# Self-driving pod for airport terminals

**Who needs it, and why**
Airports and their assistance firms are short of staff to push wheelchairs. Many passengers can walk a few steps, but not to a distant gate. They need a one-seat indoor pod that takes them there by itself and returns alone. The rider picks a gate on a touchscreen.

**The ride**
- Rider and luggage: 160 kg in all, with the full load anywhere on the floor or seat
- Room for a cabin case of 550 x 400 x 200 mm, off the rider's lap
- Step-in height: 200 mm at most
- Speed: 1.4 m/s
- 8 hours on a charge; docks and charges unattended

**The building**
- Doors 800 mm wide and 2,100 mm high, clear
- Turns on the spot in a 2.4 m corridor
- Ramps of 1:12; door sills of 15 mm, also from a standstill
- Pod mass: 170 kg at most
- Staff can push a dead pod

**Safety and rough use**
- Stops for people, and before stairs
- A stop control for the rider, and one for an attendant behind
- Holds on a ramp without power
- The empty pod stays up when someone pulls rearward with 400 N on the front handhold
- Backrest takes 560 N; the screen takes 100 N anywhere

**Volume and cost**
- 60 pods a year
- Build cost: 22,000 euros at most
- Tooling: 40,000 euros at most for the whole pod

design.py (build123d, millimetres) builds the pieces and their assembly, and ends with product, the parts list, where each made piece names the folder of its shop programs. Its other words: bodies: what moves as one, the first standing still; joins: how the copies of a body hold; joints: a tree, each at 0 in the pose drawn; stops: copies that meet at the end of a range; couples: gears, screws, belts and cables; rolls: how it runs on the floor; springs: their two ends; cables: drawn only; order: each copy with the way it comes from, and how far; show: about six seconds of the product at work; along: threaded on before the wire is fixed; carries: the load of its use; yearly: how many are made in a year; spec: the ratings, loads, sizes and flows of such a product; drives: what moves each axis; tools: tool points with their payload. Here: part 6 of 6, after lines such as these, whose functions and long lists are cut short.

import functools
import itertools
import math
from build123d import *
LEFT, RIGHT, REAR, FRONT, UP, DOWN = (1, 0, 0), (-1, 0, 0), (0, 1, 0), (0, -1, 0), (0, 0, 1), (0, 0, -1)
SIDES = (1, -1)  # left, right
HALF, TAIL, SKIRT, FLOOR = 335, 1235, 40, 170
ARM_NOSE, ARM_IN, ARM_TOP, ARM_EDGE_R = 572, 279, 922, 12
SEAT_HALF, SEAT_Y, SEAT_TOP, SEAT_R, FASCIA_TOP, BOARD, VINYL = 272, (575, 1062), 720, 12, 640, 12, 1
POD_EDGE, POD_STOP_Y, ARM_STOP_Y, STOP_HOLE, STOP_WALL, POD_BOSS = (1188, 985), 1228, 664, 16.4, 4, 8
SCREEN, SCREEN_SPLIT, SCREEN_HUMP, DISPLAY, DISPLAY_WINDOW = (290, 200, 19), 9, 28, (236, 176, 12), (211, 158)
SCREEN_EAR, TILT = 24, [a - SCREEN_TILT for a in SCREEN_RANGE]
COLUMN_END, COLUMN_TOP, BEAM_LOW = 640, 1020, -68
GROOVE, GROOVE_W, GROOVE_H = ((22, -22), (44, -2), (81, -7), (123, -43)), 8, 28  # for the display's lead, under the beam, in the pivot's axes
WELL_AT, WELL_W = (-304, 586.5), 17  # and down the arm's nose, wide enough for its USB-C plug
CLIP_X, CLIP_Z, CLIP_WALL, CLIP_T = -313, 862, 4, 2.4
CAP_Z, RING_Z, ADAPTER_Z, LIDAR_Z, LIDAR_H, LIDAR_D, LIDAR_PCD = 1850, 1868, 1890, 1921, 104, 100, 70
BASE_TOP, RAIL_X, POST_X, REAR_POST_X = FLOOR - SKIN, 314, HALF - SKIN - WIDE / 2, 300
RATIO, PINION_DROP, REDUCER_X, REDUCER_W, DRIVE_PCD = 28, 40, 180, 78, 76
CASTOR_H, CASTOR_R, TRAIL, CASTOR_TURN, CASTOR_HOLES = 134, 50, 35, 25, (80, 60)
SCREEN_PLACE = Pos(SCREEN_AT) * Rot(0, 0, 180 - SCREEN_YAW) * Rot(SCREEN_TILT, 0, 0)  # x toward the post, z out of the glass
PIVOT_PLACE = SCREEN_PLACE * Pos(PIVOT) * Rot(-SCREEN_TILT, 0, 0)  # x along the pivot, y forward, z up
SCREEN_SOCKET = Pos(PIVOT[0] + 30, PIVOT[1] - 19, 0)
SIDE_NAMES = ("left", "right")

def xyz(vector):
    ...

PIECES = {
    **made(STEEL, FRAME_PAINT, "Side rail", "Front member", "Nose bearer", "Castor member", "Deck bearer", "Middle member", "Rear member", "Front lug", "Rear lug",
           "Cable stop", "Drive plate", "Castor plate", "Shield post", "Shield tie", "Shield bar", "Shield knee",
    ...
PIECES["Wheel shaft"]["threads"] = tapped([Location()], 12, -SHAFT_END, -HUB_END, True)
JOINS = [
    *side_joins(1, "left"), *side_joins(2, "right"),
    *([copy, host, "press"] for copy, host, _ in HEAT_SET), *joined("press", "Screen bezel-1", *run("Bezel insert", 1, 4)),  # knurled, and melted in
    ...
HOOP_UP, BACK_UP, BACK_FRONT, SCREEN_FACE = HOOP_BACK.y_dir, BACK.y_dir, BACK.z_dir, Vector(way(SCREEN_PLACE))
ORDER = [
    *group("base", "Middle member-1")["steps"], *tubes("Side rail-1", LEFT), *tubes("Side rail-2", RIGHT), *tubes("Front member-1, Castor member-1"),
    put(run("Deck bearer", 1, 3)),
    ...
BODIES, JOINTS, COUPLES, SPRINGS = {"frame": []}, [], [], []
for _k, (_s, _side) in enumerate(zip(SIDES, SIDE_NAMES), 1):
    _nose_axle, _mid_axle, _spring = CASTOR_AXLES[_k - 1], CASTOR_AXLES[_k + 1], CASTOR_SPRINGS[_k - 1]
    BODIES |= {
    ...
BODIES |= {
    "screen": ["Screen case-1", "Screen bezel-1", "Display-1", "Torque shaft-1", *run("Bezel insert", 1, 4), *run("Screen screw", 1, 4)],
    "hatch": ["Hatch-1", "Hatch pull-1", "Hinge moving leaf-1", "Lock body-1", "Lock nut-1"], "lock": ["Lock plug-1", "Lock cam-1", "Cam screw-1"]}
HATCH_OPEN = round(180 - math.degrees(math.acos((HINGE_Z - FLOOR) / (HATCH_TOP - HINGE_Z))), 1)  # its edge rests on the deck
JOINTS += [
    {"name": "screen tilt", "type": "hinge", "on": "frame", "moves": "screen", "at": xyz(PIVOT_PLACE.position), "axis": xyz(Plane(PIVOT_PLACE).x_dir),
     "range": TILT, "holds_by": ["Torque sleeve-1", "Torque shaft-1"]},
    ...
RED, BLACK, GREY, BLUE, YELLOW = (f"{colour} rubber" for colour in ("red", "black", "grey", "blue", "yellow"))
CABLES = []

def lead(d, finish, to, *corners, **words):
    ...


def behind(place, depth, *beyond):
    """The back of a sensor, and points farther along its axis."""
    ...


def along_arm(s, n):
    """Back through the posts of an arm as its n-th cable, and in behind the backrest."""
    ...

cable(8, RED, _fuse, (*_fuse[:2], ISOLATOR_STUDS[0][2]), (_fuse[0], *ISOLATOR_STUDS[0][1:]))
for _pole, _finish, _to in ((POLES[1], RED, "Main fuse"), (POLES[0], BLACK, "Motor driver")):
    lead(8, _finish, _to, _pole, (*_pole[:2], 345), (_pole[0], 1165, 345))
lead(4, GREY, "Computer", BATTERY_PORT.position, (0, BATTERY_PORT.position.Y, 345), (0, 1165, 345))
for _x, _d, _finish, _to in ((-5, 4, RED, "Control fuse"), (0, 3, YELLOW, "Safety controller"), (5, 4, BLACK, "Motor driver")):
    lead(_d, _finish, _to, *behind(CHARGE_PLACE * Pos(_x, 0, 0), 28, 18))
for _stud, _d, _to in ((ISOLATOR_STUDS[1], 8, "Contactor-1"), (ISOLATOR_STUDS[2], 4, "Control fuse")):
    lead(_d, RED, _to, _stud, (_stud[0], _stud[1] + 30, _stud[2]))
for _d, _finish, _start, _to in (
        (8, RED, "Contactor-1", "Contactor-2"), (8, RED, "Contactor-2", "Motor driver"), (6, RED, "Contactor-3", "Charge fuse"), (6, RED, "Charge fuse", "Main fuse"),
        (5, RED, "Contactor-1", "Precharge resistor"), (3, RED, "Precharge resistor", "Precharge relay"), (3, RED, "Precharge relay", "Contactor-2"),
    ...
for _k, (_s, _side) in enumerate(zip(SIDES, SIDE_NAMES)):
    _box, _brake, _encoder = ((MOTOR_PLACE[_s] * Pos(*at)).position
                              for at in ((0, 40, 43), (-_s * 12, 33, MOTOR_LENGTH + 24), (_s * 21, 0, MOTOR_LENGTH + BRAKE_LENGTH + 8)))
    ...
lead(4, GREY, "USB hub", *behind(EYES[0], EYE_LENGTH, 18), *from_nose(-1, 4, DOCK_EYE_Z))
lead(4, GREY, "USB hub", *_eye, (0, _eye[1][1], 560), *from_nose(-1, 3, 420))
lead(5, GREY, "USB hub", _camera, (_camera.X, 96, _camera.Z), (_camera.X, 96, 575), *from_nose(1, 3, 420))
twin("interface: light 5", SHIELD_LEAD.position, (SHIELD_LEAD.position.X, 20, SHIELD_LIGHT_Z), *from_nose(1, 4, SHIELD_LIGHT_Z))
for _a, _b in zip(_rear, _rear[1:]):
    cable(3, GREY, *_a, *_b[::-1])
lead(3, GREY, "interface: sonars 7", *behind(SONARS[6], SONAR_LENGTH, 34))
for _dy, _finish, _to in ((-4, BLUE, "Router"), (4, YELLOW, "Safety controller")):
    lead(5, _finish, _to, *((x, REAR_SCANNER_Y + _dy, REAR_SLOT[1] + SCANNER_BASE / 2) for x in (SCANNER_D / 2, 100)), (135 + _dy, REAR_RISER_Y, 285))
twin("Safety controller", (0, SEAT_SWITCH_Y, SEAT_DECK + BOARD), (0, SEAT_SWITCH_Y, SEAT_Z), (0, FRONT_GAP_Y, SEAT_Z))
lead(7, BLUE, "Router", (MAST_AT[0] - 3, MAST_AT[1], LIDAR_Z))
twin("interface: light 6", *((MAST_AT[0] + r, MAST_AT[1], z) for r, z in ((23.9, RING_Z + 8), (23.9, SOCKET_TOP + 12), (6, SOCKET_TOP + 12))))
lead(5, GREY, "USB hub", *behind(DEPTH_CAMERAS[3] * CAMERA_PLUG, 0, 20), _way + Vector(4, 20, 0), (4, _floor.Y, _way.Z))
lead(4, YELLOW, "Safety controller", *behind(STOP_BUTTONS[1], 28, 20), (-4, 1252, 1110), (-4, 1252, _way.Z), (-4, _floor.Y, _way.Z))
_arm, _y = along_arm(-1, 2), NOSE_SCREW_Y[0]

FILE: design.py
lead(3, YELLOW, "Safety controller", (-POST_X, ARM_STOP_Y + 8, 902), (-POST_X, _y, 902), (-POST_X, _y, 820), (_arm[0][0], _y, _arm[0][2]), *_arm[1:])
_arm, _clip = along_arm(-1, 3), (WELL_AT[0], ARM_NOSE + CLIP_WALL + 4)
_groove = [(PIVOT_PLACE * Pos(*at, BEAM_LOW + GROOVE_H - 6)).position for at in GROOVE]
lead(5, GREY, "Computer", *behind(SCREEN_PLACE * SCREEN_SOCKET, 3 + DISPLAY[2], 24), *_groove, (*WELL_AT, 895), (*_clip, 875), (*_clip, 839), (-291, 622, 839),
     (-291, 622, 790), (_arm[0][0], 622, _arm[0][2]), *_arm[1:], first_on="screen")


MOTOR_NM, GEAR_EFFICIENCY, TOP_SPEED = 1.11, 0.88, 3000 / RATIO * 6  # rated torque at 3000 rpm; degrees a second at the wheel

PAYLOAD = 160


def swivelled(turn):
    return {f"{side} {joint}": s * turn - CASTOR_TURN for s, side in zip(SIDES, SIDE_NAMES) for joint in ("swivel", "mid swivel")}


product = {
    "name": "Self-driving airport mobility pod",
    "yearly": 60,
    "pieces": PIECES,
    "bodies": BODIES,
    "joins": JOINS,
    "joints": JOINTS,
    "couples": COUPLES,
    "springs": SPRINGS,
    "stops": [*({"joint": "screen tilt", "at": at, "between": ["Screen case-1", "Stop pin-1"]} for at in TILT),
              {"joint": "hatch", "at": 0, "between": ["Hatch-1", "Bulkhead frame-1"]}, {"joint": "hatch", "at": HATCH_OPEN, "between": ["Hatch-1", "Deck-1"]}],
    "drives": [{"joint": f"{side} wheel", "by": [f"Motor case-{k}", f"Motor rotor-{k}"], "rated": round(MOTOR_NM * RATIO * GEAR_EFFICIENCY), "peak": 45,
                "speed": round(TOP_SPEED), "brake": True}
               for k, side in enumerate(SIDE_NAMES, 1)],
    "rolls": {"along": xyz(FRONT), "wheels": [[f"{side} {joint}", f"{piece}-{k}"] for k, side in enumerate(SIDE_NAMES, 1)
                                              for joint, piece in (("wheel", "Tyre"), ("castor", "Castor wheel"), ("mid castor", "Sprung wheel"))]},
    "tools": [{"on": "Seat cover-1", "at": [0, sum(SEAT_Y) / 2, SEAT_TOP], "payload_kg": PAYLOAD}],
    "carries": [{"on": [copy], "newtons": round(9.81 * PAYLOAD)} for copy in ("Seat board-1", "Deck-1")],  # the rider, seated or stepping in
    "cables": CABLES,
    "order": ORDER,
    "show": [
        {"move": {"screen tilt": TILT[0]}, "seconds": 0.8}, {"move": {"screen tilt": 0, **swivelled(0)}, "seconds": 0.8}, {"light": True, "seconds": 0.4},
        {"move": {"roll": 1500}, "seconds": 2.2}, {"move": swivelled(180), "seconds": 0.6}, {"move": {"roll": 600}, "seconds": 1.4}],
    "spec": {"size": [2 * HALF, 1345, LIDAR_Z + LIDAR_H], "grams": 130000, "volts": 25.6, "watts": 230, "run_hours": 8,
             "loads": [{"on": "Hoop-1", "newtons": 400, "way": xyz(REAR)}, {"on": "Back panel-1", "newtons": 560, "way": xyz(REAR)},
                       {"on": "Wall liner-1", "newtons": 400, "way": xyz(RIGHT)},
                       {"on": "Screen bezel-1", "newtons": 100, "way": xyz(-SCREEN_FACE)}, {"joint": "left wheel", "newton_metres": 45}]},
}
